Visit report: glass works, loading and unloading of panes

The customer lifts panes off a conveyor and stands them on racks around the machine. People do it now, with cuts and bad backs. They want a floor-standing six-axis industrial robot arm with a suction gripper for glass. The same arm should sell to other trades with heavier tools, so we plan 2,500 a year at a middle price.

**Work**
- Reach 2.8 m from the upright axis to the wrist centre; 225 kg at the tool flange.
- Base, shoulder and elbow at 80°/s or more, the three wrist axes at 105°/s or more.
- Base swing at least 160° each way, with a mechanical end stop. Tool turn at least 270° each way, with air and signals connected throughout.
- Panes up to 40 kg flat, held with three times their weight, and up to 30 kg on edge, held with twice. A pane must stay on if air or current fails.

**Site**
- Concrete floor, footprint within 1.6 × 1.3 m; at most 2.5 t ready to work.
- Moved by truck: forks 160 × 60 mm, up to 1 m apart between centres.
- Glass dust and splashes from the washer.
- 400 V, 24 V control voltage and air at 6 bar. The control cabinet stands apart and is not part of this job.
- Tool flange to ISO 9409-1-160.

**People**
- They enter at the right rear to change racks. The cell needs a hard-wired signal for three base-angle zones there, each at least 30° wide and adjustable in steps of 20° or less.
- With the drives off, a fitter must be able to free any single axis by hand.

**Maker**
A normal robot builder: machining, gear cutting, sheet metal, welding, painting and assembly in house. Foundries, forges, moulders, extruders, spring makers, heat treaters, printers and makers of drives and pneumatics supply the rest.

## Design

**What 225 kg at 2.8 m does to the shoulder**

I split the reach into 320 mm from the upright axis to the shoulder, a lower arm of 1,075 mm, and an upper arm whose wrist lies 1,392 mm out and 200 mm above the elbow. The tool flange is 200 mm beyond the wrist centre.

The hard case is a level upper arm. With the lower arm 80° forward, the payload alone asks 225 × 9.81 × 2.651 m = 5.9 kN m of the shoulder. I estimate another 8.3 kN m for the arm's own weight. A 6 kW motor (28.6 N m) on a 261:1 cycloidal reducer at 85% gives 6.34 kN m without end, less than half of that.

A counterweight would have to supply the missing 7.9 kN m. At 0.6 m behind the axis that is 1.3 t, which breaks the 2.5 t limit. I use a spring balancer instead: an iron pot on trunnions behind the shoulder, with its rod pinned to the arm 155 mm from the axis. Two nested springs of 35 and 26 mm wire pull with 36 kN upright and 62 kN at 80°. There they give 62 × 0.155 = 9.6 kN m, and the motor holds 4.6. The worst place is near 30°, where the spring's lever is only 97 mm: about 9.9 − 3.9 = 6.0 kN m. With the upper arm tipped 7° down, flange and payload lie farthest out and ask about 0.1 kN m more. That leaves some 0.24 kN m, so a full payload may have its centre only 0.1 m in front of the flange.

The outer spring reaches 8 × 39.7 kN × 275 / (π × 35³) = 650 MPa. Bar this thick has to be coiled hot; I take 52CrMoV4, hardened, peened and preset. At the inside of the coil, curvature makes the stress swing between about 440 and 760 MPa; the spring maker must still work out the life at that.

**Elbow and lower arm**

A parallelogram would let the elbow motor sit on the frame, but it can use less than the 180° between its dead points. I put the same 6 kW motor and a 261:1 reducer at the elbow and get 240°. Holding the level upper arm takes about 5.5 kN m of 6.34.

The lower arm stands to one side, its inner face about 230 mm off the middle plane, so the upper arm can pass it. Its foot comes back between two cheeks of the frame, with the reducer on one side and a roller bearing on the other. At its narrowest it is a box 205 mm deep with 17 mm walls, and about 11 kN m bends it there with roughly 15 MPa. Stiffness sets the size. Aluminium in the same envelope would bend more than twice as far, and a welded box of this curved shape would need many seams. At 2,500 a year, ductile iron in sand pays for its patterns.

Base, frame, arm housing, tube, wrist and tilt body follow the same route. It asks for draft, about 4 mm of stock on machined faces, and core openings that later serve as hatches and cable ways. The wrist's lids are cast aluminium. Brackets and flat covers are laser-cut sheet, and the cable guard and trip dogs are moulded.

**Turning the base through a full circle**

The cables must rise through the middle, so the motor can't sit on the axis. It stands 190 mm to the side and drives a hollow 55:1 reducer through 35:117 gears, round a 110 mm cable tube. That gives 4.31 kN m rated and 11 kN m at the reducer's peak. With the arm stretched I estimate 3,800 kg m², so 11,000 / 3,800 = 2.9 rad/s², and 100°/s takes 0.6 s.

A fixed stop would cost travel by its own width. Mine is a steel lever that rocks 18° either way, so the frame's lug reaches 180° from both sides. In an overrun the lever bends, takes up the energy and is replaced. Shoulder, elbow and wrist tilt end on polyurethane or rubber dampers.

For the rack changers, a ring on the base's neck carries three cam strips under three switch plungers. Each presses its plunger over 35°, and the strips move in 15° steps.

**A wrist with its own motors**

Motors behind the elbow would need concentric shafts and bevel gears. Placing motors 5 and 6 in the wrist costs only 21 kg × 9.81 × 1.2 m = 0.25 kN m at the elbow, so they go there.

- **Axis 4:** the forearm tube already runs in two taper bearings, so a reducer with main bearings of its own would double them. Two spur stages (15:116 and 13:117) give 69.6:1 and 1,320 N m, enough for 225 kg 0.5 m off the axis. The teeth are hobbed and hardened but not ground. Eccentric sleeves on the layshaft and a motor that shifts in its pilot set the play to 3 minutes.
- **Axis 5:** a 3 kW motor lies across the wrist and drives 27, 90 and 50 teeth into a flat 81:1 reducer, for 1,680 N m. The payload at the flange asks 441 N m.
- **Axis 6:** 1.4 kW through 126:1 gives 720 N m, or 225 kg 0.32 m off centre.

**Getting air to the glass**

Hoses tied to the tool would wind up. A bought swivel round the flange keeps its outer ring still and carries the hose. That hose end hangs 44 mm below the flange while the gripper turns under it, so a spacer drops the deck to 164 mm. The ejectors, whose bodies end 108 mm above the deck, then pass under it with 12 mm to spare, and the silencers on top of them pass on its inner side, over 6 mm away.

Four cups, 78 mm across at the waist, pull 4 × 4,780 mm² × 0.07 MPa = 1.34 kN. Each pair has its own ejector, non-return valve and 0.55 l tank.

The main harness runs through base, shoulder loop and hollow lower arm. The wrist has a separate harness through the forearm tube, with plug pairs at the rear, so it can be built and tied on the bench. Resolvers sit in the motors, and a battery keeps their turn counts. Six buttons behind a membrane feed the brakes one by one.

**Assembly and service**

The frame goes on reducer and base first. The lower arm, with its pinned balancer, is lowered between the cheeks, and its shaft slides in chilled. Reducer 2 and its motor follow, then the upper arm and the wrist as finished groups. The balancer is closed in a press. Gears run in oil behind lip seals and O-rings, and every gear room has plugs. A gauge hole on axis 1 and marks on the other axes restore zero.

**Check against the visit report**

- Reach: missed by 15 mm. The shoulder stops at 80°, so the level reach is 320 + 1,059 + 1,406 = 2,785 mm. A forearm 16 mm longer would do it too, but the payload alone would then take 225 × 9.81 × 0.016 m = 0.035 kN m of the 0.24 that the shoulder has left. Shoulder and trunnions must sit 20 mm further forward on the frame: 340 + 1,059 + 1,406 = 2,805 mm. Still to be worked out are the frame's cheek, ring and rear seats round them.
- 225 kg at the flange: not shown yet. The shoulder is the tightest, at 6.1 of 6.34 kN m by estimated masses; a payload centre 0.1 m in front of the flange uses up the rest, and so would springs 6% too weak. The arm's masses and the springs' tolerance must be worked out; if they take more than is left, the shoulder needs a stronger motor.
- Speeds: met by gearing and the motors' top speeds, 100, 90 and 90°/s, then 150, 120 and 190, where 80 and 105 are asked. Most of these lie above the motors' rated speed and are for short moves; with the full payload they are to be tested.
- Base swing 180° and tool turn 300° each way, for 160° and 270°: met. The stop's lever takes up 7.5 kJ, and the arm brings ½ × 3,800 × 1.745² = 5.8 kJ. What a drive that still pushes would add is to be worked out; the stop's bending is to be tested.
- Panes: met by calculation on dry glass, 3.4 times 40 kg flat and, at a friction of 0.5, 2.3 times 30 kg on edge. Missed on wet glass: at a handbook friction of 0.2 the hold on edge is only 0.9 times, and the pane slips. The cups must be 130 mm across at the waist, on longer arms that keep them clear of the cross beams: 4 × 13,270 mm² × 0.07 MPa = 3.72 kN, 2.5 times even then, with a second tank for each pair. Such cups are 160 mm across outside, and strike frame and lower arm when the gripper turns with the arm drawn back. Still to be worked out are their places on the beams and a parked pose that clears them; wet glass is then to be tested.
- Pane stays on without air or current: valves and tanks provided, holding time to be tested.
- Zones 35° wide in 15° steps: met as a signal, missed as protection for people. There is one switch plunger per zone, and one stuck plunger would blind its zone. Each needs a second with its own contact and wires; that takes another switch, three more strips and the power socket's four free poles. All six strips need tracks of their own, or each switch would also read the other's. Still to be worked out are the second switch's place on the turning frame and a way for its lead to the socket where the stop pin can't catch it. Hand release of each axis: met, from the 24 V supply; a freed elbow drops, and a freed shoulder drops or, with the arm drawn back or unloaded, is swung up by the balancer, so the arm must be slung and tied down first.
- Mass 2,138 kg of 2,500: met. Footprint 1.44 × 1.16 m of 1.6 × 1.3, measured over the fork pocket that overhangs the floor plate: met. Concrete floor: the plate has its anchor holes, but the anchors' pull in an emergency stop must still be worked out.
- Forks: met, openings of 188 × 68 mm for forks of 160 × 60, 937 mm apart where 1 m is allowed. A test lift is due.
- Flange to ISO 9409-1-160, 400 V, 24 V and 6 bar: met.
- Dust and splashes: to be tested. Price: not costed; this is due before release.

Some weak spots stay open until the controller's limits for them are worked out and set. With axes 4 and 5 both near their ends, the hose bends tightly at its front cuff, so the controller must bar that corner. The hoop limits how far the elbow folds back over the balancer, and the gripper limits axis 5. With the arm drawn back over the frame, the cups hang 26 mm below the top of the frame's ring and 15 mm below that of the lower arm's damper beside it, so there the controller must also limit axis 6. With the lower arm right forward and the elbow folded down, the wrist centre would come 46 mm below the floor, through the floor plate, so the controller must limit axes 2 and 3 together. Axes 4 and 6 have no hard stop, so it must also hold them to 300°; past that, axis 4 twists the wrist's harness too far. The bundled motor cores carry 10.6 A each against the large motors' 12 A, so all six motors can't run at rated current without end. Slowing down wouldn't relieve a motor that holds a load, so the drives take the root mean square of the three large motors' currents over each minute, and above 10.6 A they stop the robot on its brakes. A full payload held still stays below that: about 11.5 A at the shoulder, 10.4 A at the elbow and next to nothing at the base make 9.0 A.

**Slipping panes, blind zones and a short reach**

The model that follows still has the small cups and the single plungers, and its shoulder sits 20 mm too far back. All three hold up its release, as do the open sums for shoulder, springs, base stop and anchors. The drives' limit must be set before the first full-load run.

design.py (build123d, millimetres) builds the pieces and their assembly, and ends with product, the parts list, where each made piece names the folder of its shop programs. Part 1 of 6:

FILE: design.py
"""Six-axis industrial robot of 2.8 m reach, on its floor plate, with a suction gripper for glass."""
from collections import Counter, defaultdict, namedtuple
from functools import cache
from math import acos, atan2, cos, degrees, pi, radians, sin, sqrt, tan

from build123d import *


# ---- Axes and pose
SHOULDER_X, SHOULDER_Z, LOWER_ARM, ELBOW_RISE, FOREARM, WRIST_TO_FLANGE = 320, 780, 1075, 200, 1392, 200
POSE = {1: 0, 2: -60, 3: 58, 4: 0, 5: 92, 6: -8}
TRAVEL = {1: (-180, 180), 2: (-65, 80), 3: (-180, 60), 4: (-300, 300), 5: (-120, 120), 6: (-300, 300)}  # of the bare robot, each axis by itself
SPEED = {1: 100, 2: 90, 3: 90, 4: 150, 5: 120, 6: 190}

# ---- Shop sizes
DRAFT, STOCK, LEAD_IN, RUN_IN, TIGHT, PLAY = 1.5, 4, 0.8, 3, 0.03, 0.06
PITCH = {3: 0.5, 4: 0.7, 5: 0.8, 6: 1, 8: 1.25, 10: 1.5, 12: 1.75, 16: 2, 20: 2.5, 24: 3, 36: 3}
CLEAR = {3: 3.4, 4: 4.5, 5: 5.5, 6: 6.6, 8: 9, 10: 11, 12: 13.5, 16: 17.5, 20: 22, 24: 28}
HEAD = {3: 5.5, 4: 7, 5: 8.5, 6: 10, 8: 13, 10: 16, 12: 18, 16: 24, 20: 30}  # ISO 4762
SOCKET = {3: 2.5, 4: 3, 5: 4, 6: 5, 8: 6, 10: 8, 12: 10, 16: 14, 20: 17}
DRILL_POINT, JIG_POINT, FIXTURE_HOLE = 140, 118, 9
CORD, GLAND = 3, (4, 2.3)  # O-rings, and width and depth of their grooves: 23% squeeze, 77% fill

# ---- Servo motors and cycloidal reducers
# Rated torque holds without end up to the rated speed; the axes' top speeds lie in the short-time range above it.
SERVO = "400 V, with resolver, thermistor and 24 V brake"
Motor = namedtuple("Motor", "name square length flange spigot pcd m shaft shaft_length rated peak kg amps brake_amps mm2 seal cap", defaults=[0])
LARGE = Motor(f"AC servo motor 6 kW at 2000 rpm, 4000 rpm at most, frame 180, {SERVO}", 180, 250, 18, 130, 215, 12, 32, 66, 28.6, 86, 30, 12, 0.9, 2.5, 160, 136)
LONG = Motor(f"AC servo motor 3.7 kW at 1750 rpm, 2500 rpm at most, frame 130, roller bearing at the shaft, {SERVO}", 130, 250, 12, 110, 150, 8, 28, 34, 20, 60, 17, 7, 0.6, 1.5, 114)
MEDIUM = Motor(f"AC servo motor 3 kW at 2000 rpm, 4000 rpm at most, frame 130, {SERVO}", 130, 205, 12, 110, 150, 8, 22, 42, 14, 45, 13, 7, 0.6, 1.5, 114)
SMALL = Motor(f"AC servo motor 1.4 kW at 2000 rpm, 4500 rpm at most, frame 110, {SERVO}", 110, 190, 12, 95, 130, 8, 19, 40, 6.7, 19, 8, 3.5, 0.4, 0.75, 98)
Reducer = namedtuple("Reducer", "ratio body length flange z0 z1 pcd count m carrier bore peak kg")
REDUCER = {1: Reducer(55, 420, 130, 480, 30, 60, 452, 24, 12, 360, 170, 11000, 115),
           2: Reducer(261, 355, 150, 430, 75, 105, 395, 24, 16, 300, 50, 17500, 100),
           3: Reducer(261, 328, 140, 390, 45, 73, 360, 24, 12, 280, 50, 11000, 70),
           5: Reducer(81, 180, 63, 222, 30, 45, 202, 16, 8, 156, 32, 2700, 13),
           6: Reducer(126, 150, 65, 190, 20, 38, 171, 16, 8, 124, 32, 1500, 9)}
FACE_RINGS, MOTOR_FIXTURE_PCD = {1: [200], 2: [278], 3: [], 5: [138, 50], 6: []}, 146

# ---- Floor plate and base; z = 0 is the base's underside
PLATE_T, PLATE_X, PLATE_Y, PLATE_CORNER = 35, (-490, 710), 520, 50
BASE_PLAN = [(-740, 365, 0), (285, 365, 150), (422, 150, 300)]
BASE_HOLLOW = [(-585, 341, 15), (272, 341, 126), (398, 143, 276)]
DECK_Z, DECK_WALL, STUD_CIRCLE, STUD_SPREAD, STUD_BOSS, STUD_SEAT_Z = 88, 24, 800, 7.5, 58, 86
NECK_Z, NECK_D, NECK_WALL, NECK_BORE = 240, 440, 30, 130
NECK = [(0, 70), (344, 70), (344, 86), (226, 122, 40), (223, NECK_Z + 8), (0, NECK_Z + 8)]
NECK_HOLLOW = [(0, 40), (325, 40), (325, 62), (198, 100, 30), (194, NECK_Z - NECK_WALL - STOCK, 10), (60, NECK_Z - NECK_WALL - STOCK), (57, 300), (0, 300)]
HOOD_Z, HOOD_WALL, BULKHEAD_X = 215, 20, -603
HOOD_SIDE = [(-661, -STOCK), (-730, HOOD_Z, 8), (-338, HOOD_Z, 42), (-326, -STOCK)]
HOOD_FRONT = [(-368, 40), (-392, HOOD_Z, 25), (-425, HOOD_Z), (-425, 260), (-300, 260), (-300, 40)]
HOOD_EAR, EAR_HOLE, SIDE_HOLE = 332, (-373, 170), (-39, 55)
HATCH, HATCH_COVER, HATCH_Z = (-580, -465, -290, 290), (-648, -438, -322, 322), HOOD_Z + 1
SOCKET_WINDOW, SOCKET_PLATE = (-160, 160, 45, 160), (-185, 185, 22, 182)
BASE_RIB, RIB_ANGLES = 18, (0, 75, -75, 108, -108)
BASE_FIXTURE = [(x, y) for x, side in ((368, 70), (-130, 318)) for y in (-side, side)]  # holes that the casting is screwed down by
CARRIER_1_PCD, CARRIER_1_SCREWS, CABLE_TUBE_PCD = 300, 18, 156
CAM_D, CAM_Z, CAM_TRACKS, CAM_GROOVE, CAM_ARC, CAM_SEAM = 470, (170, 246), 6, (4, 3), 178, -15
STOP_R, STOP_TOP_Z, STOP_PIVOT_Z, STOP_BOSS, STOP_FLAT_Y, PIVOT_SCREW_X = 324, 125, 35, (-108, 108, 272, 361), 362, -22
STOP_CORE = (-71, 71, STOP_R - 10.5, STOP_R + 10.5, 8)
DRAIN, DRAIN_D = (-76, 0), 16
DECK_PAD, DECK_PAD_Z, HOOD_HOLE, GAUGE_Y, GAUGE_Z = (265, 350, 0, 60), 103, (-624, 94), -305, 112

# ---- Turning frame
SKIRT_Z, FLOOR_Z, SKIRT_D, DRUM_D, NOTCHES, NOTCH = 300, 445, 568, 544, 24, (28, 11, 52)
CHEEK_Y, PANEL_Y, RING_Y, RING_D, FRAME_REAR, FRAME_FRONT = (-425, -392), (-401, -365), (-15, 25), 580, -262, 420
# The near wall is a bowl that grows out of the skirt and is flattened to the cheek. Its outside and its inside: half section, plan of the flat, radius between them
Bowl = namedtuple("Bowl", "section plan blend")
BOWL = Bowl([(SKIRT_D / 2, SKIRT_Z - STOCK), (SKIRT_D / 2, 358, 45), (480, 480, 500), (680, 730)],
            [(-330, -435), (-232, -435, 40), (-200, CHEEK_Y[0], 40), (135, CHEEK_Y[0], 120), (215, PANEL_Y[0], 120), (470, PANEL_Y[0])], 34)
BOWL_ROOM = Bowl([(288, 400, 40), (459, 505, 470), (655, 750)], [(-340, CHEEK_Y[1]), (95, CHEEK_Y[1], 120), (185, PANEL_Y[1], 120), (480, PANEL_Y[1])], 30)
CHEEK = [(-185, 270), (-185, 450, 90), (FRAME_REAR - STOCK, 545, 50), (FRAME_REAR - STOCK, 752, 30), (-10, 756, 600), (225, 845), (345, 890, 95), (FRAME_FRONT, 822, 95), (FRAME_FRONT, 270)]
LIP_PLAN, CHEEK_EDGE = [(-300, -460), (-300, 18), (385, 18), (385, -70, 60), (318, -160, 80), (FRAME_FRONT, -345, 70), (FRAME_FRONT, -460)], (17, 9)
BAND, BAND_EDGE = [(70, 606), (70, 757), (176, 826, 58), (248, 778, 54), (233, 702, 56)], 15
# Rows of the ledge that runs from the ring down into the bowl's lip: angle about axis 2, inner and outer radius, y of its face, and how far its foot flares
LEDGE_ROWS = [(130, 223, 293, -53, 2), (140, 223, 294, -53, 3), (151, 224, 304, -60, 6), (162, 224, 330, -78, 16), (172, 221, 358, -90, 38), (180, 202, 372, -90, 60)]
LEDGE_ROOM = [(158, 250, 296, -44, 6), (166, 242, 314, -58, 18), (174, 236, 332, -62, 32)]  # cored out from the far side
LEDGE_POCKET = (141, 259, 44, 38, 8)  # angle, radius, length, width and depth
RING_WEB = [(110, 400), (250, 352), (392, 462, 60), (495, 590), (SHOULDER_X, SHOULDER_Z), (110, 700)]
RING_HUB = [(0, 0), (234, 0), (230, 22, 4), (214, 22), (212, 29, 3), (0, 29)]
RING_HOLES, RING_HOLE_PCD = range(-30, 81, 11), 540
PLATFORM = [(FRAME_REAR - STOCK, -20), (300, -20), (300, 120, 60), (190, 294, 30), (FRAME_REAR - STOCK, 294, 15)]
PLATFORM_Z, PLATFORM_Y = 400, 290
GUSSET, GUSSET_X = [(20, 440), (110, 440), (20, 545)], (280, 298)
BAY, BAY_Z, BAY_WALL, BAY_MOUTH = (FRAME_REAR - STOCK, -102, -28, 272), 735, 18, (42, 244, 478, 706)
WELL = [(-114, 62), (70, 62, 30), (118, 12), (147, 12), (84, 84, 45), (-114, 84)]
WELL_Z, BAY_INLET, RING_WINDOW = 640, (-180, 130), (215, 495)
CHEEK_BOSS_D, CHEEK_BOSS_Y, ARM_SHAFT_D, PIN_ACCESS_D = 132, -426, 60, 76
STOP_LUG, STOP_LUG_Z, FRONT_LUG = (-36, 36, -338, -270), (268, 400), (332, 372, 362, 450)
MOTOR_1_Y, MOTOR_1_Z, GEAR_ROOM_D, GEAR_ROOM_Z, CABLE_TUBE_D, CABLE_SEAL = 190, 448, 476, 420, 110, (110, 130, 12)
TRUNNION, BALANCER_Y, CRANK_R, BLOCK_SCREWS = (-315, 643), -210, 155, 130
NEAR_POCKET_SCREWS, FAR_POCKET_SCREWS = [(-155, 595), (85, 595), (-135, 400), (108, 400)], [(-120, 423), (120, 423)]
POCKET_BOSS_Y, FAR_POCKET_POSTS, FAR_POST_Z = -262, [(-150, -110), (110, 150)], 510  # the far plate leans on the posts
FRAME_FIXTURE = [(262, 160), (220, 205), (175, 250)]
MOTOR_2_Y, MOTOR_FLANGE_T, CASE_2_PILOT, CASE_2_NECK = 135, 25, 15, 326
MOTOR_FLANGE = [(55, 139), (140, 139, 6), (146, 122, 8), (181, 116, 10), (182, 84, 1.5), (215, 84, 3), (216, 50), (173, 50), (170, 104, 6), (57, 112)]

# ---- Lower arm; z runs from axis 2 to axis 3. Rows: z, rear x, front x, outer y, inner y
ARM_ROWS = [(100, -72, 190, -335, -56), (180, -30, 198, -337, -57), (260, -8, 197, -342, -66), (350, -18, 187, -352, -98), (450, -52, 168, -366, -148),
            (560, -98, 146, -381, -195), (680, -140, 128, -393, -221), (800, -168, 124, -399, -229), (920, -184, 140, -398, -230),
            (1020, -188, 166, -392, -230), (1120, -172, 172, -380, -230)]
ARM_PARTING, ARM_WALL, ARM_EDGE = -275, 17, (34, 22)
HEAD_D, HEAD_Y, HEAD_ARCH = 364, (-268, -225), 280
HEAD_SLOPE = [(-420, 960), (-272, 1095, 60), (-272, 1300), (-420, 1300)]
HEAD_SCREWS = [(122, (-19.5, -6.5, 6.5, 19.5)), (98, (-15, 0, 15))]
FOOT_D, FOOT_Y, FOOT_SCREWS = 390, (-86, -50), [(126, (-21, -7, 7, 21)), (92, (-19, 0, 19))]
FOOT_PLATE = [(-70, 125), (-85, 45, 40), (-208, 22, 48), (-200, -92, 48), (20, -105, 95), (120, -30, 95), (186, 90, 60), (186, 125)]
FOOT_PLATE_Y, HUB_D, HUB_Y, ARM_BEARING = (-333, -303), 150, PANEL_Y[1] + 6, (60, 110, 34)
EAR_D, EAR_NOSE_D, EAR_GAP, EAR_STOCK, EYE_PIN_D = 84, 57, 64, 3, 45
ARM_CORE_HOLE, ARM_CABLE_HOLE = (30, 530, 90), (-25, 750, 110)
ARM_POSTS, FOOT_POST = [(75, 560), (-20, 860)], (110, -60, 262)
ARM_PIPS = [(55, 825), (25, 850), (-75, 895), (-105, 860), (-45, 520)]
GUARD_D, GUARD_HEIGHT, GUARD_WALL, GUARD_SCREWS = 372, 30, 3, [(136, -80), (-66, -134)]

# ---- End stops: dampers on the lower arm meet cast blocks on frame and arm housing
Stop = namedtuple("Stop", "z r y angle hand")  # the axis's height on the arm; radius and level of the damper, angle of its face, and the way it looks
DAMPER, DAMPER_PLATE_T, DAMPER_SCREWS, OVERRUN = (32, 50, 50), 6, [(0, -14), (0, 14)], 1.5
ELBOW_BLOCK, ELBOW_TRACK = (58, 82.5), (208, 268, -186)  # its two faces; inner and outer radius and floor of the room that the dampers sweep
# Rows of the horn that carries the elbow's stop: y, its reach above and below the stop's middle, inner and outer radius, corner radius
HORN_ROWS = [(-222, 54, 62, 186, 254, 18), (-188, 57, 62, 180, 260, 22), (-150, 68, 60, 168, 260, 34), (-112, 112, 58, 150, 248, 46), (-68, 136, 48, 136, 216, 38)]
STOPS = [Stop(0, 260, -36, LEDGE_ROWS[0][0] - TRAVEL[2][1] - OVERRUN, 1), Stop(0, 228, -69, LEDGE_ROWS[-1][0] - TRAVEL[2][0] + OVERRUN, -1),
         Stop(LOWER_ARM, 233, -206, ELBOW_BLOCK[1] + TRAVEL[3][1] + OVERRUN, -1), Stop(LOWER_ARM, 233, -206, ELBOW_BLOCK[0] + TRAVEL[3][0] - OVERRUN, 1)]
ELBOW_LUG = ([(0, 206), (0, 260), (60, 250, 10), (60, 206, 6)], -250, -188)  # outline (back from the damper's seat, radius), and its two levels
STOP_LUGS = [([(0, 234), (0, 287), (45, 287, 8), (45, 234, 6)], -92, -20), ([(0, 160), (0, 253), (22, 251, 8), (88, 125)], -85, -53), ELBOW_LUG, ELBOW_LUG]
WRIST_DAMPER, WRIST_DAMPER_Z = (25, 18, 8), 52

# ---- Oil plugs, board bay and cable brackets
OIL_1, OIL_2, OIL_3, OIL_4, OIL_5 = [(120, 150), (-150, -110), (60, -180)], [(0, 161), (0, -161)], [(128, -45), (20, -132)], [(60, 322), (70, 78), (215, 130)], [(-240, 48), (-100, -66)]
PLUG_LENGTH, PLUG_PROUD = {10: 8, 16: 10}, 1  # DIN 906
OIL_6_Z, TIE_POST_LENGTH, TIE_POST_THREAD, BASE_POST, EXTENDER_POST = -99, 46, 24, (-356, 0, DECK_Z), (0, 92.5, 820)
BAY_COVER, COVER_T, FLOOR_BRACKET, PLATFORM_BRACKET, SWITCH_INLET = (20, 266, 454, 728), 3, (112, -130), (142, 123), (-195, 225)
MEASURING_BOARD, BRAKE_BOARD, BOARD_T, BOARD_INSET = (170, 110), (170, 50), 1.6, 6
MEASURING_AT, BRAKE_AT, BATTERY_AT, BATTERY, STANDOFF = (0, -12), (0, 80), (0, -91), (110, 32, 30), (4.2, 14)
GASKET_T, MEMBRANE_T, SQUEEZED, BUTTON_GUARD_SIZE = 2, 1, 0.85, (180, 26, 6)
SOCKETS = {"power": (-85, 0, 0), "signal": (10, 0, 26), "customer": (65, 0, 26), "air": (120, 0, 20), "drain": (96, -36, 20)}
POWER_FLANGE, POWER_WINDOW, POWER_SCREWS = (43, 113, 5), (35, 86), [(x, y) for x in (-16, 16) for y in (-51.5, 51.5)]  # heavy-duty connector, size 16 B
EARTH_AT = (-140, 0)
FEEDBACK_PINS = "EXCITE GND SIN{axis} MID COS{axis} MID BRAKE{axis} RETURN{axis} PTC{before} PTC{axis}"
ZONE_PINS = "ZONE1 ZONE2 ZONE3 ZONES"
SIGNAL_PINS = f"+24V GND BUS_A BUS_B PTC0 PTC6 {ZONE_PINS}"
GRIPPER_PINS = "+24V GND SUCK BLOW VACUUM1 VACUUM2 GLASS PE"

# ---- Balancer; z runs from the trunnions toward the eye, x points down
POT_D, POT_WALL, POT_Z, POT_FLANGE, POT_FLOOR, POT_PCD = 350, 13, (-160, 365), (386, 38), 338, 356
POT_LID_T, POT_LID_BORE, POT_CAP_PCD, POT_LUG_Z = 15, 120, 146, 160
TRUNNION_D, BLOCK_Y, BLOCK_T, BLOCK_R, BLOCK_FOOT = 50, 200, 32, 45, 24
ROD_D, ROD_THREAD, ROD_END, GUIDE_D, GUIDE_PCD, GUIDE_END, BUSH = 60, (36, 3), -645, 120, 146, 52, (66, 50)
EYE_R, EYE_T, EYE_NECK, EYE_BEARING, EYE_PIN_REACH = 60, 50, -98, (45, 85, 28), 58
PISTON_D, SPRING_SEATS, SPRING_SPIGOTS, POT_RECESS = 298, (-633, -623), (234, 170), 314
BUSH_CLOSES, WIPER = 0.08, (60, 72, 8)  # a bush's bore closes by so much as it is pressed in
# The springs are coiled hot from peeled bar, the outer right-handed and the inner left-handed; they are quenched in oil, tempered, ground at their ends, shot-peened and preset.
SPRING_BAR, SPRING_HRC = "52CrMoV4, 1700 MPa", 50
SPRINGS = {"outer": dict(wire=35, outer=310, active_coils=6.25, free_length=680), "inner": dict(wire=26, outer=228, active_coils=8.5, free_length=665)}

# ---- Spur gears: module, teeth, shift, and how much a tooth is thinned
Gear = namedtuple("Gear", "module teeth shift backlash", defaults=[0.12])
PINION_1, WHEEL_1 = Gear(2.5, 35, 0), Gear(2.5, 117, 0)
# No reducer follows the gears of axis 4. Each pair is cut with a backlash of 0.08 modules, which leaves room for what hardening moves.
PINION_4, LAY_WHEEL, LAY_PINION, WHEEL_4 = Gear(1.5, 15, 0.4, 0.06), Gear(1.5, 116, -0.4, 0.06), Gear(2.5, 13, 0.4, 0.1), Gear(2.5, 117, -0.4, 0.1)
ECCENTRIC_D, ECCENTRICITY, MOTOR_4_SHIFT = 62, 0.2, 0.25
PINION_4_NECK, PINION_4_RADIUS = (19.5, 42.5, 62), 6
PINION_5, IDLER_5, WHEEL_5 = Gear(2, 27, 0), Gear(2, 90, 0), Gear(2, 50, 0)
PRESSURE_ANGLE, LAY_ANGLE, MOTOR_4_ANGLE = 20, 20, -62
KEYS = {19: (6, 6, 3.5), 22: (6, 6, 3.5), 28: (8, 7, 4), 32: (10, 8, 5), 115: (32, 18, 11)}  # DIN 6885: width, height, depth in the shaft

# ---- Arm housing; x runs along the upper arm from axis 3
BARREL = [(158, -186), (158, -178), (144, -166, 26), (137, -10, 1200), (121, 172, 50), (134, 204, 10), (134, 228, 5), (126, 234)]  # half section about axis 4
BARREL_ROOM = [(76, -220), (76, -160), (122, -160, 14), (117, -10, 1200), (100, 172), (100, 300)]
BARREL_FLATS, BARREL_WALL = (127, 98), 18  # y and z of the flats that make room for motors 4 and 3
# Rows of the ridge that carries the top pads: x, half width at its foot, z of its top
RIDGE_ROWS = [(-190, 100, 364), (-130, 98, 362), (-60, 88, 353), (10, 82, 348), (80, 86, 352), (140, 96, 358), (182, 84, 348), (212, 56, 318)]
RIDGE_FOOT, RIDGE_LEAN = 270, tan(radians(20))
NOSE_X, NOSE_D, DRUM_Y, DRUM_3_D, MOTOR_3_Y, MOTOR_4_X = 264, 252, (-152, -60), 400, -40, -164
GEAR_CASE = [(-172, 28, 170), (70, 28, 100), (278, 88, 45), (278, 372, 115), (-172, 372, 170)]
GEAR_CASE_X, GEAR_WALL_X, GEAR_CASE_WALL, GEAR_COVER_X, GEAR_COVER_SCREWS, GEAR_COVER_GRIP = (-262, -175), -205, 19, (-298, -312, -334), 14, 41
FRONT_BEARING, REAR_BEARING, FRONT_SEAL, REAR_SEAL, LAY_BEARING = (160, 220, 38), (120, 165, 29), (190, 225, 14), (105, 130, 12), (25, 52, 15)
STAGE_1_X, STAGE_2_X, TUBE_NUT = (-247, -227), (-291, -251), (110, 145, 19)
HOUSING_FIXTURE, OIL_WAY = [(215, 275), (165, 320), (120, 82), (85, 68)], (-93, 200)  # closed by oil plugs, and open to the barrel
ELBOW_TIE, MOUTH_TIE = (140, 240), 76
MARK_Y, MARK_PAD, MARK_SCREWS = -132, (168, 226, 255, 287), [(183, 271), (212, 271)]
ZERO_MARK_RIM = [(172, 260, 3), (335, 260, 3), (335, 276), (329, 279), (335, 282), (335, 298, 3), (243, 298, 3), (243, 282, 3), (172, 282, 3)]
TOP_PAD_Z, TOP_PADS = 376, [(x, y) for x in (-130, 140) for y in (-40, 40)]

# ---- Tube shaft, extender and sleeve; z runs along the upper arm from axis 3
TUBE_Z, EXTENDER_END, TUBE_D, TUBE_WALL, TUBE_BORE, TUBE_FLANGE, TUBE_PILOT = (-332, 655), 935, 185, 12, 76, (238, 30), (176, 4)
TUBE_PCD, TUBE_SCREW_ANGLES, WHEEL_4_SEAT = 212, (20, 60, 80, 100, 120, 160), 115
SLEEVE_Z, SLEEVE_T, SLEEVE_SEAM, SLEEVE_ARC, SLEEVE_TONGUE = (360, 978), 1.5, 6, 179.5, (24, 1080)
SLEEVE_SCREWS = [(379, 0), (557, 0), (737, 0), (920, 0), (670, 40), (920, 40), (670, 140), (920, 140)]

# ---- Wrist; x runs along the upper arm from the wrist centre. Rows: x, near y, far y, half height, corner radius
WRIST_FLANGE, WRIST_PAD, FORK_Y, CHEEK_WALL_Y, MOTOR_5_Y, RIM = 26, (-358, 62), 100, -125, -95, 14
WRIST_ROWS = [(-440, -102, 102, 99, 92), (-412, -108, 106, 99, 92), (-384, -142, 118, 99, 80), (-350, -157, 128, 100, 62), (-300, -160, 132, 103, 44),
              (-235, -160, 133, 107, 34), (-160, -160, 133, 112, 30)]
WRIST_HOLLOW = [(-402, 86, 82, 74), (-384, 102, 84, 62), (-350, 112, 85, 47), (-300, 116, 88, 29), (-194, 117, 92, 18)]  # x, far y, half height, corner radius
THROAT = [(-100, 0), (-100, 150), (-212, 150), (-168, 74, 30), (-168, 0)]
GEAR_CHEEK, GEAR_CHEEK_Y, GEAR_LID_Y, LID_CREASE_D = ((-226, 96), (0, 130)), -165, -196, 144
CABLE_CHEEK, CABLE_CHEEK_Y, CABLE_LID_Y = [(-356, 96, 96), (35, 116, 130), (152, 0, 70)], 138, 186
WRIST_BEARING, JOURNAL_BORE, JOURNAL_PCD, LID_SCREWS, LID_BOSS, LID_WALL, LID_STOCK = (70, 110, 20), 44, 58, (10, 6), 26, 7, 4
TILT_BOX, TILT_Z, TILT_D, TILT_PAD_Y, MOTOR_6_Z, TILT_LID = (-72, 72, -78, 86), (-134, 112), 190, 95, -68, 20
WRIST_FIXTURE = [(x, z) for x in (-66, 66) for z in (-28, 28)]
TILT_ROOM = (-59, 59, -62, 72)
DISC_D, DISC_T, DISC_PCD, DISC_RECESS = 200, 28, 160, (100, 8)  # ISO 9409-1-160-11-M12
CARRIER_5_PCD, CARRIER_6_PCD, DISC_WEB_Z = 120, 74, 19
IDLER_SEAT = (28, 20)  # bore and depth that hold the idler's pin

# ---- Fittings on plate, base and frame
ANCHORS, PLATE_HOLES = [(x, y) for x in (-435, 650) for y in (-450, 450)], [(x, y) for x in (-65, 285) for y in (-445, 445)]
EYE_BOLTS, SHIM, SHIM_AT = [(110, -448), (110, 448)], (180, 60, 5), (457, -422)
# The stop pin rocks in a pocket of the base. In an overrun it bends at 17 kN m and takes up 7.5 kJ before the frame's lug can pass; it is then replaced.
STOP_PIN, STOP_PIN_T, STOP_PIVOT, STOP_SLOT, STOP_SWING = [(26, -30, 25), (45, 100, 100), (20, 305, 18)], 25, (25, 80), 27.2, 18  # half width, height, radius
SWITCH_ANGLE, SWITCH, PLUNGERS, PLUNGER_D, PLUNGER_TRAVEL = 225, (42, 62, 70), (-25, 0, 25), 7, 4
POCKET, POCKET_Z, POCKET_PLATE_T, POCKET_HOLE = (200, 80, 6, 12), 496, 10, 150
NEAR_POCKET_X, FAR_POCKET_X = (-177, 153), (-177, 440)
NEAR_POCKET_PLATE = [(-200, 446, 8), (-162, 376, 18), (-108, 376, 18), (-70, 446, 15), (43, 446, 15), (81, 376, 18), (135, 376, 18), (165, 446, 8), (165, 535, 20), (108, 622, 20), (70, 622, 15), (-35, 552, 150), (-140, 622, 15), (-176, 622, 20), (-200, 540, 20)]
FAR_POCKET_PLATE = [(-190, 402, 10), (200, 402, 10), (260, 450, 10), (260, 546, 10), (-190, 546, 10)]
TRIP_HOLES, ZONES, TRIP_DOG, TRIP_RAMP = range(60, 136, 15), (75, 105, 120), (40, 14, 3), (2.5, 1)  # arc, width and height of a dog; arc and toe of its ramps

# ---- Bent strips: middle line (x, z, inner radius), width, thickness, holes (leg, from its first corner, across, diameter)
Strip = namedtuple("Strip", "path width t holes")
FRAME_BRACKET = Strip([(-15, 3), (28, 3, 6), (28, 52.5, 6), (195, 52.5)], 25, 6, [(0, 15, 0, 9)])
CABLE_BRACKET = Strip([(-15, 3), (95, 3, 6), (95, 90)], 25, 6, [(0, 15, 0, 9), (1, 43, 0, 9), (1, 74, 0, 9)])
MOUTH_BRACKET = Strip([(-12, 3), (58.5, 3, 6), (58.5, 50)], 22, 6, [(0, 12, 0, 9)])
BOW_AT, BOW_ANGLE, BOW_R, BOW_ROD, BOW_LEG = (20, 0), 45, 55, 12, (1, 50)  # the bow that the process hose slides through
BOW_FEET = [Vector(*BOW_AT) + Vector(*polar(side * BOW_R, BOW_ANGLE)) for side in (-1, 1)]
DRESS_PLATE = Strip([(375, 3), (-345, 3, 9), (-465, -169)], 120, 6, [(0, 40, y, 9) for y in (-40, 40)] + [(0, 375 - x, y, 11) for x, y in TOP_PADS]
                    + [(0, 375 - p.X, p.Y, BOW_ROD + 0.1) for p in BOW_FEET] + [(1, 185, y, 9) for y in (-22, 22)])
HOOP = Strip([(1, 2), (265, 2, 70), (265, 182, 70), (-265, 182, 70), (-265, 2, 70), (-1, 2)], 70, 4, [(0, 39, 0, 9), (4, 225, 0, 9), (0, 147, 0, 9), (0, 171, 0, 9)])
HOOP_X, HOOP_SCREWS_Y, SOCKET_BRACKET_Y = 335, (-40, 40), -70
SOCKET_BRACKET = Strip([(HOOP_X - 20, -1.5), (365, -1.5, 3), (365, -53)], 250, 3, [(0, 20, y - SOCKET_BRACKET_Y, 9) for y in HOOP_SCREWS_Y] + [(1, 30, -30, 26.5), (1, 30, -75, 20.5)])
Coupling = namedtuple("Coupling", "by y hole to_elbow to_mouth")  # a plug pair between the robot's harness and the wrist's: its seat in the bracket, and its two tails
COUPLINGS = {"feedback 5": Coupling("M12 12", -40, 15.5, 135, 102), "power 5": Coupling("M17 4", -14, 21.5, 135, 115), "power 6": Coupling("M17 4", 14, 21.5, 150, 140), "feedback 6": Coupling("M12 12", 40, 15.5, 180, 170)}
COUPLING_BRACKET = Strip([(-1.5, 34), (-1.5, 0, 3), (-58, -40)], 110, 3, [(0, 12, y, CLEAR[6]) for y in (-30, 30)] + [(1, 50, pair.y, pair.hole) for pair in COUPLINGS.values()])
COUPLING_SEAT = Vector(GEAR_COVER_X[1], 145, 92)

# ---- Process hose, swivel and gripper; z = 0 is the tool flange
CLAMP_D, CLAMP_T, CLAMP_WALL, CLAMP_EAR, CLAMP_GAP, SADDLE_FOOT = 84, 40, 14, (20, 18), 1, 60
HOSE_REACH, HOSE_ANGLE, CLAMP_Z, CUFF_D, CUFF_SEAT, CUFF_BENDS = 272, -99, -2, 100, (52, 70), [(270, 35), (220, 40)]
HOSE_D, HOSE_LENGTH, AIR_D = 78, 2850, 14  # its spare length hangs in a bight on the far side of the elbow
# The collar round the tool flange is a swivel: its outer ring stays with the wrist and carries the hose, its inner ring turns with the gripper
SWIVEL_D, SWIVEL_SEAM, SWIVEL_Z, SWIVEL_PORT_R = 248, 224, (10, 30), 112
SWIVEL_LUG, SWIVEL_LUG_T, HOSE_NECK, HOSE_ARM_SCREWS = (-24, 24, 126, 158), 22, (42, 136), [(-11, 147), (11, 147)]
STAY_ANGLE, STAY_R, STAY_T, STAY_PIN_Z, NIPPLE = -45, 114, 3, 68, 12
SPACER_TUBE, SPACER_TOP, SPACER_FOOT, SPACER_FOOT_PCD = (85, 10, 136), (195, 12), (146, 16), 120
GRIPPER_Z, DECK, DECK_T = -164, (-425, 75, -130, 130), 8
BEAM, BEAM_X, BEAM_Y, CROSS_X, CROSS_Y = 40, (-500, 75), 110, (-335, -60), 260
DECK_BOLTS, END_PLATE_T = (-280, 30), 8
CUPS_X, CUP_Y, CUP_ARM_T, CUP_D, CUP_DROP = (-420, 25), 235, 8, 115, 18
VALVE, VALVE_AT, VALVE_SLICES, VALVE_HEAD = (130, 70, 60), (-200, 50), (-7, 21, 49), (40, 98)
MANIFOLD, MANIFOLD_AT, EJECTOR, EJECTOR_X, GAUGE_HIGH = (140, 64, 36), (-193, -55), (36, 52, 72), (-22, 22), 54
REGULATOR, REGULATOR_AT, BONNET_HIGH, SENSOR_BOX, SENSOR_BOX_AT = (56, 34, 28), (-58, -111), 40, (90, 50, 38), (-372, -20)
PROBE_Y, PROBE = -160, (12, 150)
TANK, TANK_X, TANK_DROP, TANK_SCREWS_Y = (68, 170), (-287, -98), 42, (-25, 70)  # between the beams


# ======== Ways of modelling
X, Y, Z, ORIGIN = Vector(1, 0, 0), Vector(0, 1, 0), Vector(0, 0, 1), Vector(0, 0, 0)


def facing(way, at=ORIGIN):
    """The work plane at a point that looks this way."""
    return Plane(at, x_dir=X if abs(way.X) < 1e-9 else Y if abs(way.Y) < 1e-9 else Z, z_dir=way)


def on(way, at=ORIGIN):
    return Location(facing(way, at))


def spot(place, x=0, y=0, z=0):
    return (place * Pos(x, y, z)).position


def aim(place, way):
    return spot(place, *way) - spot(place)


def lift(way, level, u, v):
    """A point of the side, end or plan view, at a level along the axis that the view looks down."""
    return Vector(level, u, v) if way.X else Vector(u, level, v) if way.Y else Vector(u, v, level)


def polar(r, angle):
    return r * cos(radians(angle)), r * sin(radians(angle))


def ring(way, at, pcd, count, start=0):
    return [spot(on(way, at), *polar(pcd / 2, start + k * 360 / count)) for k in range(count)]


def corners(points):
    """Start, middle and end of the arc at each corner (u, v, radius); a sharp corner is one point."""
    out = []
    for before, here, after in zip(points[-1:] + points[:-1], points, points[1:] + points[:1]):
        p = Vector(*here[:2])
        if len(here) < 3 or not here[2]:
            out.append([p])
            continue
        a, b = (Vector(*before[:2]) - p).normalized(), (Vector(*after[:2]) - p).normalized()
        half, r = acos(a.dot(b)) / 2, here[2]
        out.append([p + a * (r / tan(half)), p + (a + b).normalized() * (r / sin(half) - r), p + b * (r / tan(half))])
    return out


def contour(points):
    turns, edges = corners(list(points)), []
    for here, after in zip(turns, turns[1:] + turns[:1]):
        if len(here) == 3:
            edges.append(Edge.make_three_point_arc(*here))
        if (after[0] - here[-1]).length > 1e-6:
            edges.append(Edge.make_line(here[-1], after[0]))
    return Wire(edges)


def outline(points):
    """A sketch from corners (u, v) or (u, v, radius)."""
    face = Face(contour(points))
    return face if face.normal_at().Z > 0 else Face(contour(points[::-1]))


def oblong(u0, u1, v0, v1, r=0):
    return [(u0, v0, r), (u1, v0, r), (u1, v1, r), (u0, v1, r)]


def mirrored(half):
    return half + [(p[0], -p[1], *p[2:]) for p in half[::-1] if p[1]]


def slab(points, axis, start, end, edge=0, draft=0):
    """An outline extruded along an axis from one level to another, with draft and a rounded far edge."""
    plane = facing(axis if end > start else -axis, axis * start)
    local = [(*tuple(plane.to_local_coords(lift(axis, start, *p[:2])))[:2], *p[2:]) for p in points]
    with BuildPart() as body:
        extrude(outline(local), abs(end - start), taper=draft)
        if edge:
            fillet(body.faces().sort_by(Axis.Z)[-1].edges(), edge)
    return plane * body.solid()


def spun(profile, way=Z, at=ORIGIN):
    """A half section (r, z) revolved about an axis."""
    return facing(way, at) * Solid.revolve(Plane.XZ * outline(profile), 360, Axis.Z)


def arc_block(section, angles, at=ORIGIN):
    """A section (r, y) revolved about a level axis, between two angles from upright."""
    return facing(Y, at) * (Rot(0, 0, angles[0] - 90) * Solid.revolve(Plane.XZ * outline(section), angles[1] - angles[0], Axis.Z))


def rod(d, way, at, length):
    return Solid.make_cylinder(d / 2, length, facing(way, at))


def boss(d, way, at, height, edge=3):
    """A cast boss, d across at its top."""
    return spun([(0, 0), (d / 2 + height * tan(radians(2 * DRAFT)), 0), (d / 2, height, edge), (0, height)], way, at)


def annulus(bore, d, z0, z1):
    return [(bore / 2, z0), (d / 2, z0), (d / 2, z1), (bore / 2, z1)]


def take(*shapes):
    add(list(shapes), mode=Mode.SUBTRACT)


def turned(profile, cuts=()):
    with BuildPart() as piece:
        revolve(Plane.XZ * outline(profile), Axis.Z)
        machine(cuts)
    return piece.part


# A machined feature. way: the side that the tool comes from; at: its places on the finished face.
Cut = namedtuple("Cut", "kind name way at d depth more")


def feature(kind, name, way, at, d, depth, more=0):
    return Cut(kind, name, way, [Vector(p) for p in (at if isinstance(at, list) else [at])], d, depth, more)


def faced(name, way, at, d, stock=STOCK + 1, inner=0):
    return feature("face", name, way, at, d, stock, inner)


def skimmed(name, way, path, width=50, stock=STOCK + 1):
    return feature("skim", name, way, path, width, stock)


def bored(name, way, at, d, depth, cored=0):
    return feature("bore", name, way, at, d, depth, cored)


def seat(name, way, at, d, depth, cored=0):
    """An H7 bore with a lead-in."""
    return feature("seat", name, way, at, d, depth, cored)


def spigot(name, way, at, d, depth, rough):
    return feature("spigot", name, way, at, d, depth, rough)


def groove(name, d, z0, z1):
    return spigot(name, Z, Z * (z1 - 0.5), d, z1 - z0 - 0.5, 3 * d)


def gap(name, way, at, d, depth, bore):
    """The two inner faces of a fork, cut by a disc that comes in through its bore."""
    return feature("gap", name, way, at, d, depth, bore)


def cove(name, d, z0, z1, radius):
    """A groove whose lower corner is rounded."""
    return feature("cove", name, Z, Z * z1, d, z1 - z0, radius)


def drilled(name, way, at, d, depth, point=DRILL_POINT):
    return feature("drill", name, way, at, d, depth, point)


def reamed(name, way, at, d, depth, point=DRILL_POINT):
    return feature("ream", name, way, at, d, depth, point)


def tapped(name, way, at, m, depth, pilot=0):
    return feature("tap", name, way, at, m, depth, pilot or depth + 3 * PITCH[m])


def witness(way, at):
    """One of two drilled marks that face each other across a joint when its axis stands at zero"""
    return drilled("zero mark", way, at, 3, 1, JIG_POINT)


def point_length(d, angle=DRILL_POINT):
    return d / 2 / tan(radians(angle / 2))


def cut_section(c):
    r = c.d / 2
    if c.kind == "face":
        return annulus(c.more, c.d, 0, c.depth)
    if c.kind == "spigot":
        return annulus(c.d, c.more, -c.depth, 0.5)
    if c.kind == "cove":
        return [(r, -c.depth, c.more), (3 * r, -c.depth), (3 * r, 0), (r, 0)]
    if c.kind in ("bore", "gap"):
        return annulus(0, c.d, -c.depth, 0.5 * (c.kind == "bore"))
    if c.kind == "seat":
        return [(0, -c.depth), (r, -c.depth), (r, -LEAD_IN), (r + LEAD_IN + 0.2, 0.2), (0, 0.2)]
    if c.kind == "drill":
        return [(0, -c.depth - point_length(c.d, c.more)), (r, -c.depth), (r, RUN_IN), (0, RUN_IN)]
    core, deep, point = (c.d - PITCH[c.d], c.more, DRILL_POINT) if c.kind == "tap" else (c.d - 0.3, c.depth + (c.more == DRILL_POINT), c.more)
    return [(0, -deep - point_length(core, point)), (core / 2, -deep), (core / 2, -c.depth), (r, -c.depth), (r, RUN_IN), (0, RUN_IN)]


def tracks(path, way, r):
    """The faces that a round cutter sweeps along a path."""
    return (Sketch() + [Plane(a, x_dir=b - a, z_dir=way) * outline(oblong(-r, (b - a).length + r, -r, r, r)) for a, b in zip(path, path[1:])]).faces()


def machine(cuts):
    """Takes the machined features off the piece that is being built."""
    chips = []
    for c in cuts:
        if c.kind == "skim":
            chips += [Solid.extrude(face, c.way * c.depth) for face in tracks(c.at, c.way, c.d / 2)]
        else:
            chips += [spun(cut_section(c), c.way, p) for p in c.at]
    if chips:
        take(*chips)


def casting(outer, rooms, cuts):
    """The pattern's shape, less its cores, less what is machined."""
    with BuildPart() as piece:
        add(outer)
        for room in rooms:
            take(room)
        machine(cuts)
    return piece.part


# ======== Where the links stand
BASE = Pos(0, 0, PLATE_T)
AXIS_2 = Vector(SHOULDER_X, 0, SHOULDER_Z)
LOWER = BASE * Pos(AXIS_2) * Rot(0, POSE[2], 0)
UPPER = LOWER * Pos(0, 0, LOWER_ARM) * Rot(0, POSE[3], 0)
AXIS_4 = Vector(0, 0, ELBOW_RISE)
TUBE = UPPER * on(X, AXIS_4)
WRIST = UPPER * Pos(FOREARM, 0, ELBOW_RISE)
TILT = WRIST * Rot(0, POSE[5] - 90, 0)
TOOL = TILT * Rot(0, 0, -POSE[6])


# ======== Base
def stud_places(z):
    return [Vector(*polar(STUD_CIRCLE / 2, a + s), z) for a in (45, 135, 225, 315) for s in (-STUD_SPREAD, STUD_SPREAD)]


def rim_places(axis, level, size, inset, along_u, along_v):
    """Screws round the edge of a rectangular cover."""
    u0, u1, v0, v1 = size[0] + inset, size[1] - inset, size[2] + inset, size[3] - inset
    return [lift(axis, level, u0 + (u1 - u0) * i / (along_u - 1), v0 + (v1 - v0) * j / (along_v - 1))
            for i in range(along_u) for j in range(along_v) if i in (0, along_u - 1) or j in (0, along_v - 1)]


def round_trip(axis, level, points):
    return [lift(axis, level, *p[:2]) for p in points + points[:1]]


@cache
def base_outer():
    with BuildPart() as hood:
        add(slab(mirrored(BASE_PLAN), Z, -STOCK, HOOD_Z, 14, DRAFT))
        add(slab(HOOD_SIDE, Y, -400, 400), mode=Mode.INTERSECT)
        take(slab(HOOD_FRONT, Y, -HOOD_EAR, HOOD_EAR))
    with BuildPart() as body:
        add(slab(mirrored(BASE_PLAN), Z, -STOCK, DECK_Z, 12, DRAFT))
        split(bisect_by=Plane.YZ.offset(BULKHEAD_X))
        add(hood.part)
        add(spun(NECK))
        add(slab(oblong(*HATCH_COVER, 12), Z, HOOD_Z - 5, HATCH_Z + 3))
        add(slab(oblong(*STOP_BOSS, 15), Z, DECK_Z - 30, STOP_TOP_Z, 5, DRAFT))
        add([slab(oblong(*DECK_PAD, 8), Z, DECK_Z - 10, DECK_PAD_Z, 3, 2 * DRAFT), boss(24, Z, Vector(0, GAUGE_Y, DECK_Z), GAUGE_Z - DECK_Z)])
    return body.part


@cache
def base_rooms():
    with BuildPart() as room:
        add(slab(mirrored(BASE_HOLLOW), Z, -40, DECK_Z - DECK_WALL, 8, DRAFT))
        add(spun(NECK_HOLLOW))
        take(*[Rot(0, 0, a) * slab(oblong(205, 420, -BASE_RIB / 2, BASE_RIB / 2, 8), Z, 130, 12, 4) for a in RIB_ANGLES])
        take(*[boss(STUD_BOSS, -Z, p, DECK_Z + STOCK) for p in stud_places(DECK_Z)])
        take(slab(oblong(*STOP_BOSS, 15), Z, DECK_Z + 10, 6, 5, DRAFT))
        add(slab(oblong(*STOP_CORE), Z, 0, STOP_TOP_Z + 10))
        add(slab(oblong(BULKHEAD_X + 19, -412, -336, 336, 15), Z, 20, HOOD_Z - HOOD_WALL, 8))
        add(slab(oblong(*HATCH, 25), Z, 150, HOOD_Z + 40))
        add(slab(oblong(*SOCKET_WINDOW, 20), X, BULKHEAD_X + 40, BULKHEAD_X - 20))
        add(slab(oblong(-340, 340, -40, HOOD_Z - HOOD_WALL, 10), X, -780, BULKHEAD_X, 6))
    return [room.part]


def cam_screw_ways():
    return [Vector(*polar(1, CAM_SEAM + a), 0) for a in (60, 165, 240, 345)]


def stop_pocket(z):
    """The cutter's path round the stop pin's pocket, whose ends meet the pin's flanks at the end of its swing."""
    belly, top = [spot(Rot(0, 0, -STOP_SWING), *p[:2]) for p in STOP_PIN[1:]]
    x = round(belly.X + (top.X - belly.X) * (STOP_TOP_Z - STOP_PIVOT_Z - belly.Y) / (top.Y - belly.Y), 1) - 9.9
    corner, side = STOP_SLOT / 2, STOP_SLOT / 2 - 10
    path = [Vector(hand * u, STOP_R + hand * v, z) for hand in (1, -1) for u, v in ((0, -side), (-x, -side), (-x, -corner), (-x, corner), (-x, side))]
    return path + path[:1]


def base_cuts():
    under = NECK_Z - NECK_WALL
    sole = [(-700, -350), (220, -353), (305, -308), (398, -150), (410, 0), (398, 150), (305, 308), (220, 353), (-650, 350)]
    return [
        drilled("fixture holes", Z, [Vector(*p, DECK_Z) for p in BASE_FIXTURE], FIXTURE_HOLE, 40),
        skimmed("sole", -Z, [Vector(*p, 0) for p in sole]),
        skimmed("sole under the bulkhead", -Z, [Vector(BULKHEAD_X + 9, y, 0) for y in (-400, 340)]),
        faced("stud bosses", -Z, stud_places(0), 80),
        faced("seat of the reducer screws", -Z, Z * under, 350, inner=100),
        tapped("cable tube screws", -Z, ring(Z, Z * under, CABLE_TUBE_PCD, 4, 45), 6, 12),
        faced("neck", Z, Z * (NECK_Z + 4), 460, inner=100),
        seat("pilot of reducer 1", Z, Z * (NECK_Z + 4), REDUCER[1].carrier, 4, 116),
        seat("cable tube pilot", Z, Z * NECK_Z, NECK_BORE, NECK_WALL + 1, 116),
        spigot("cam ring seat", Z, Z * (NECK_Z + 4), NECK_D, NECK_Z + 4 - CAM_Z[0], NECK_D + 20),
        drilled("reducer screws", Z, ring(Z, Z * NECK_Z, CARRIER_1_PCD, CARRIER_1_SCREWS), CLEAR[16], NECK_WALL + 2),
        faced("stud seats", Z, stud_places(STUD_SEAT_Z), 50, 3),
        bored("stud holes", Z, stud_places(STUD_SEAT_Z), CLEAR[24], STUD_SEAT_Z + 0.5),
        skimmed("hatch", Z, round_trip(Z, HATCH_Z, oblong(-628, -456, -302, 302)) + [Vector(-590, y, HATCH_Z) for y in (-270, 270)] + [Vector(-470, y, HATCH_Z) for y in (270, -270)] + [Vector(-570, -270, HATCH_Z)]),
        tapped("hatch screws", Z, rim_places(Z, HATCH_Z, HATCH_COVER, 13, 2, 3), 6, 12),
        *[skimmed("stop pin's pocket", way, stop_pocket(STOP_TOP_Z // 2 - way.Z), 20, 70) for way in (Z, -Z)],
        skimmed("flat where the gate was", -Z, [Vector(x, STOP_FLAT_Y + 10, STOP_PIVOT_Z + 16) for x in (-36, 60)], 20, 56),
        reamed("stop pivot", Y, Vector(0, STOP_FLAT_Y, STOP_PIVOT_Z), *STOP_PIVOT, JIG_POINT),
        tapped("pivot screw", Y, Vector(PIVOT_SCREW_X, STOP_FLAT_Y, STOP_PIVOT_Z), 8, 17),
        tapped("oil drain", -Z, Vector(*DRAIN, under), 10, NECK_WALL + 3),
        reamed("seat of the zero gauge", Z, Vector(0, GAUGE_Y, GAUGE_Z), 8, 14, JIG_POINT),
        *[tapped("hood hole", Y * s, Vector(HOOD_HOLE[0], 362 * s, HOOD_HOLE[1]), 10, 12) for s in (-1, 1)],
        tapped("socket plate screws", -X, rim_places(X, BULKHEAD_X, SOCKET_PLATE, 11, 3, 2), 6, 12),
        *[drilled("lashing eye", Y * s, Vector(EAR_HOLE[0], 361 * s, EAR_HOLE[1]), 20, 30) for s in (-1, 1)],
        *[tapped("levelling hole", Y * s, Vector(SIDE_HOLE[0], 364 * s, SIDE_HOLE[1]), 12, 14) for s in (-1, 1)],
        *[tapped("cam ring screw", way, way * (NECK_D / 2) + Z * (sum(CAM_Z) / 2), 6, 12) for way in cam_screw_ways()],
        tapped("tie post", Z, BASE_POST, 12, DECK_WALL + 4),
    ]


def make_base():
    return casting(base_outer(), base_rooms(), base_cuts())


# ======== Turning frame
def crank_pin():
    """The balancer's pin on the lower arm: with the arm upright it lies in line with trunnions and axis 2."""
    return (Vector(TRUNNION[0], 0, TRUNNION[1]) - AXIS_2).normalized() * CRANK_R


def round_axis_2(r, angle, y):
    return Vector(r * sin(radians(angle)), y, r * cos(radians(angle)))


def trough(bowl, top):
    (r, _), (x0, _), (x1, y1) = bowl.section[-1], bowl.plan[0], bowl.plan[-1]
    with BuildPart() as body:
        add(spun([(0, bowl.section[0][1]), *bowl.section, (r, top + 10), (0, top + 10)]))
        add(slab([*bowl.plan, (x1, 300), (x0, 300)], Z, SKIRT_Z - 20, top), mode=Mode.INTERSECT)
        fillet([e for e in body.edges() if (box := e.bounding_box()).max.Y < y1 + 1 and box.size.X > 1 and box.max.Z < top - 1], bowl.blend)
    return body.part


def edges_on(part, *skins):
    """The edges of a part along which these solids' skins meet."""
    return [e for e in part.edges() if all(skin.shell().distance_to(e @ 0.5) < 0.01 for skin in skins)]


def near_wall():
    outside, inside, rim = trough(BOWL, 940), trough(BOWL_ROOM, 960), slab(CHEEK, Y, -470, 40) & slab(LIP_PLAN, Z, 260, 950)
    with BuildPart() as wall:
        add(outside)
        take(inside)
        add(rim, mode=Mode.INTERSECT)
        for skin, radius in zip((outside, inside), CHEEK_EDGE):
            fillet([e for e in edges_on(wall.part, skin, rim) if (e @ 0.5).Y < 10 and (e @ 0.5).Z > SKIRT_Z], radius)
        add([boss(44, -Y, Vector(x, POCKET_BOSS_Y, z), POCKET_BOSS_Y - CHEEK_Y[0] + 5) - inside for x, z in NEAR_POCKET_SCREWS[2:]])
    return wall.part


def ledge():
    """Its two ends are the stops of axis 2."""
    back, (middle, r, long, wide, deep) = RING_Y[1] - 6, LEDGE_POCKET
    with BuildPart() as body:
        loft([Rot(0, angle, 0) * (Plane.YZ * outline([(y, r0, 5), (back, r0, 5), (back, r1 - flare / 2, 16), (y - flare, r1, 13), (y, r0 + 0.55 * (r1 - r0), 70)]))
              for angle, r0, r1, y, flare in LEDGE_ROWS])
        take(Rot(0, middle, 0) * Pos(0, 0, r) * slab(centred((long, wide), 8), Y, -80, LEDGE_ROWS[1][3] + deep, 3))
    return Pos(AXIS_2) * body.part

@cache
def frame_outer():
    r, top, hub, high = SKIRT_D / 2, SKIRT_Z + NOTCH[2], CHEEK_BOSS_D / 2, PANEL_Y[0] - CHEEK_BOSS_Y + 3
    with BuildPart() as body:
        add(spun([(0, SKIRT_Z - STOCK), (r, SKIRT_Z - STOCK), (r, top + 8, 30), (DRUM_D / 2, top + 30, 30), (DRUM_D / 2, FLOOR_Z, 14), (0, FLOOR_Z)]))
        add(near_wall())
        notch = slab([(r - NOTCH[1], SKIRT_Z - 10), (r - NOTCH[1], top, 12), (r + 24, top + 16), (r + 24, SKIRT_Z - 10)], Y, -NOTCH[0] / 2, NOTCH[0] / 2)
        take(*[Rot(0, 0, (k + 0.5) * 360 / NOTCHES) * notch for k in range(NOTCHES)])
        add(slab(oblong(*STOP_LUG, 8), Z, STOP_LUG_Z[1], SKIRT_Z))
        add(slab(oblong(*STOP_LUG[:3], -r - 8, 8), Z, SKIRT_Z + 10, STOP_LUG_Z[0], 4))
        add(slab(BAND, Y, PANEL_Y[0] + 6, CHEEK_Y[0], BAND_EDGE))
        add(spun([(0, -8), (hub + 9, -8), (hub + 9, -0.5), (hub + 1, 1, 7), (hub, high, 8), (0, high)], -Y, AXIS_2 + Y * PANEL_Y[0]))
        add([boss(44, -Y, Vector(x, CHEEK_Y[0] + 5, z), 10) for x, z in NEAR_POCKET_SCREWS[:2]])
        add(slab(PLATFORM, Z, FLOOR_Z, PLATFORM_Z, 6))
        add(slab(RING_WEB, Y, RING_Y[1] - 2, RING_Y[0], 12))
        add(spun([(0, RING_Y[0]), (RING_D / 2, RING_Y[0], 6), (RING_D / 2, RING_Y[1] - 2, 6), (222, RING_Y[1] - 2), (219, RING_Y[1] + STOCK), (0, RING_Y[1] + STOCK)], Y, AXIS_2))
        add(spun(RING_HUB, -Y, AXIS_2))
        add(ledge())
        add(slab(oblong(*FRONT_LUG, 10), Y, RING_Y[1] - 10, RING_Y[0] - 2, 4))
        add([slab(oblong(*xs, PLATFORM_Y - 36, PLATFORM_Y + 3, 6), Z, FLOOR_Z - 10, FAR_POST_Z, 4) for xs in FAR_POCKET_POSTS])
        add(slab([(*p[:2], corner) for p, corner in zip(oblong(*BAY), (14, 32, 32, 14))], Z, FLOOR_Z - 10, BAY_Z, 8))
        add(slab(WELL, Z, FLOOR_Z - 10, WELL_Z, 8))
        add(slab(GUSSET, X, *GUSSET_X))
        add(slab(oblong(-92, 92, MOTOR_1_Y - 92, MOTOR_1_Y + 92, 25), Z, FLOOR_Z - 10, MOTOR_1_Z + STOCK))
    return body.part


@cache
def frame_rooms():
    r = REDUCER[1].body / 2 - STOCK
    with BuildPart() as gears:
        add(spun([(0, 240), (r, 240), (r, 337), (GEAR_ROOM_D / 2, 337, 8), (GEAR_ROOM_D / 2, GEAR_ROOM_Z, 10), (54, GEAR_ROOM_Z), (54, 480), (0, 480)]))
        add(spun([(0, 372), (58, 372, 8), (58, 480), (0, 480)], Z, Y * MOTOR_1_Y))
    with BuildPart() as bay:
        add(slab(oblong(FRAME_REAR + 38, BAY[1] - BAY_WALL, BAY[2] + BAY_WALL, BAY[3] - BAY_WALL, 8), Z, FLOOR_Z + 3, BAY_Z - BAY_WALL, 6))
        add(slab(oblong(*BAY_MOUTH, 15), X, FRAME_REAR + 60, FRAME_REAR - 30))
        add(rod(56, Z, Vector(*BAY_INLET, BAY_Z - 40), 70))
    with BuildPart() as hollow:
        loft([Pos(AXIS_2) * Rot(0, angle, 0) * (Plane.YZ * outline([(y, r0, 12), (2 * RING_Y[1], r0), (2 * RING_Y[1], r1 - flare / 2 - 6), (y - flare, r1, 12)])) for angle, r0, r1, y, flare in LEDGE_ROOM])
    return [gears.part, bay.part, hollow.part, rod(REDUCER[2].body - 2 * STOCK, Y, AXIS_2 - Y * 70, 130), rod(64, Y, Vector(RING_WINDOW[0], -40, RING_WINDOW[1]), 90),
            rod(ARM_SHAFT_D - 2 * STOCK, Y, AXIS_2 - Y * 460, 115), rod(PIN_ACCESS_D, Y, AXIS_2 + crank_pin() - Y * 460, 115)]


def motor_screws(motor, way, at):
    return ring(way, at, motor.pcd, 4, 45)


def block_screws():
    return [Vector(FRAME_REAR, BALANCER_Y + side * BLOCK_Y, TRUNNION[1] + up * BLOCK_SCREWS / 2) for side in (-1, 1) for up in (-1, 1)]


def frame_cuts():
    r1, r2, motor = REDUCER[1], REDUCER[2], Vector(0, MOTOR_1_Y, MOTOR_1_Z)
    ring_face, cap = AXIS_2 + Y * RING_Y[1], AXIS_2 + Y * CHEEK_BOSS_Y
    pads = [Vector(x, CHEEK_Y[0] - 2, z) for x, z in NEAR_POCKET_SCREWS]
    lugs = [Vector(*polar(1, k * 360 / NOTCHES), 0) for k in range(NOTCHES) if k * 360 / NOTCHES != 270]
    return [
        drilled("fixture holes", Z, [Vector(*p, FLOOR_Z) for p in FRAME_FIXTURE + OIL_1], FIXTURE_HOLE, 48),
        drilled("fixture holes", Y, [AXIS_2 + round_axis_2(RING_HOLE_PCD / 2, 90 - a, RING_Y[1] - 2) for a in RING_HOLES], FIXTURE_HOLE, 42),
        drilled("fixture holes", X, [Vector(BAY[1], y, z) for y in (110, 162, 214) for z in (510, 592, 674)], FIXTURE_HOLE, BAY_WALL + 3),  # closed by plugs
        faced("skirt", -Z, Z * SKIRT_Z, SKIRT_D + 6, inner=400),
        seat("reducer 1", -Z, Z * SKIRT_Z, r1.body, r1.length - r1.z1 + 3, r1.body - 2 * STOCK),
        tapped("reducer 1 screws", -Z, ring(Z, Z * SKIRT_Z, r1.pcd, r1.count, 7.5), r1.m, 24),
        skimmed("motor 1 seat", Z, round_trip(Z, MOTOR_1_Z, oblong(-72, 72, MOTOR_1_Y - 72, MOTOR_1_Y + 72))),
        faced("motor 1 seat", Z, motor, 150, inner=100),
        seat("motor 1 pilot", Z, motor, LARGE.spigot, 8, 116),
        tapped("motor 1 screws", Z, motor_screws(LARGE, Z, motor), LARGE.m, 20, 23),
        seat("cable tube seal", -Z, Z * GEAR_ROOM_Z, CABLE_SEAL[1], CABLE_SEAL[2], 108),
        bored("cable tube passage", -Z, Z * (GEAR_ROOM_Z + CABLE_SEAL[2]), CABLE_TUBE_D + 6, 15, 108),
        faced("ring", Y, ring_face, 450, inner=340),
        seat("reducer 2", Y, ring_face, r2.body, 56, r2.body - 2 * STOCK),
        tapped("reducer 2 screws", Y, ring(Y, ring_face, r2.pcd, r2.count, 7.5), r2.m, 30),
        skimmed("far pocket seat", Y, [Vector(x, PLATFORM_Y, 423) for x in (FRAME_REAR - 32, 200)]),
        skimmed("far pocket posts", Y, [Vector(x, PLATFORM_Y, z) for x, z in ((-180, 465), (180, 465), (180, FAR_POST_Z - 20), (-180, FAR_POST_Z - 20))]),
        tapped("far pocket screws", Y, [Vector(x, PLATFORM_Y, z) for x, z in FAR_POCKET_SCREWS], 16, 28),
        faced("shaft boss", -Y, cap, CHEEK_BOSS_D + 10),
        seat("arm shaft", -Y, cap, ARM_SHAFT_D, PANEL_Y[1] - CHEEK_BOSS_Y + 1, ARM_SHAFT_D - 2 * STOCK),
        faced("near pocket seats", -Y, pads, 50),
        tapped("near pocket screws", -Y, pads, 16, 40),
        skimmed("near trunnion seat", -X, [Vector(FRAME_REAR, BALANCER_Y - BLOCK_Y, z) for z in (770, 500)]),
        skimmed("far trunnion seat and bay rim", -X, round_trip(X, FRAME_REAR, oblong(32, 258, 462, 725)) + [Vector(FRAME_REAR, -12, z) for z in (462, 725)], stock=10),
        tapped("trunnion block screws", -X, block_screws(), 16, 26, 30),
        tapped("bay cover screws", -X, rim_places(X, FRAME_REAR, BAY_COVER, 10, 2, 3), 6, 14),
        *[tapped("hole for a stop dog", way, way * (SKIRT_D / 2) + Z * (SKIRT_Z + 27), 12, 18) for way in lugs],
        tapped("hole for a stop dog", -Y, AXIS_2 + round_axis_2(RING_HOLE_PCD / 2, 90 - RING_HOLES[-2], RING_Y[0]), 20, 22),
        reamed("seat of the zero gauge", -Z, Vector(0, GAUGE_Y, STOP_LUG_Z[0]), 8, 14, JIG_POINT),  # a telescopic pin fits this hole and the base's when axis 1 stands at zero
        witness(-Y, AXIS_2 + Vector(FOOT_D / 2 + 6, -RING_HUB[-1][1], 0)),
        tapped("oil plugs", Z, [Vector(*p, FLOOR_Z) for p in OIL_1], 16, 30),
        tapped("cable bracket screws", Z, [Vector(*p, FLOOR_Z) for p in (FLOOR_BRACKET, PLATFORM_BRACKET)], 8, 14),
        tapped("switch gland", -Z, Vector(*SWITCH_INLET, PLATFORM_Z), 16, 14, 50),
    ]


def make_frame():
    return casting(frame_outer(), frame_rooms(), frame_cuts())


def motor_flange_outer():
    return spun(MOTOR_FLANGE)
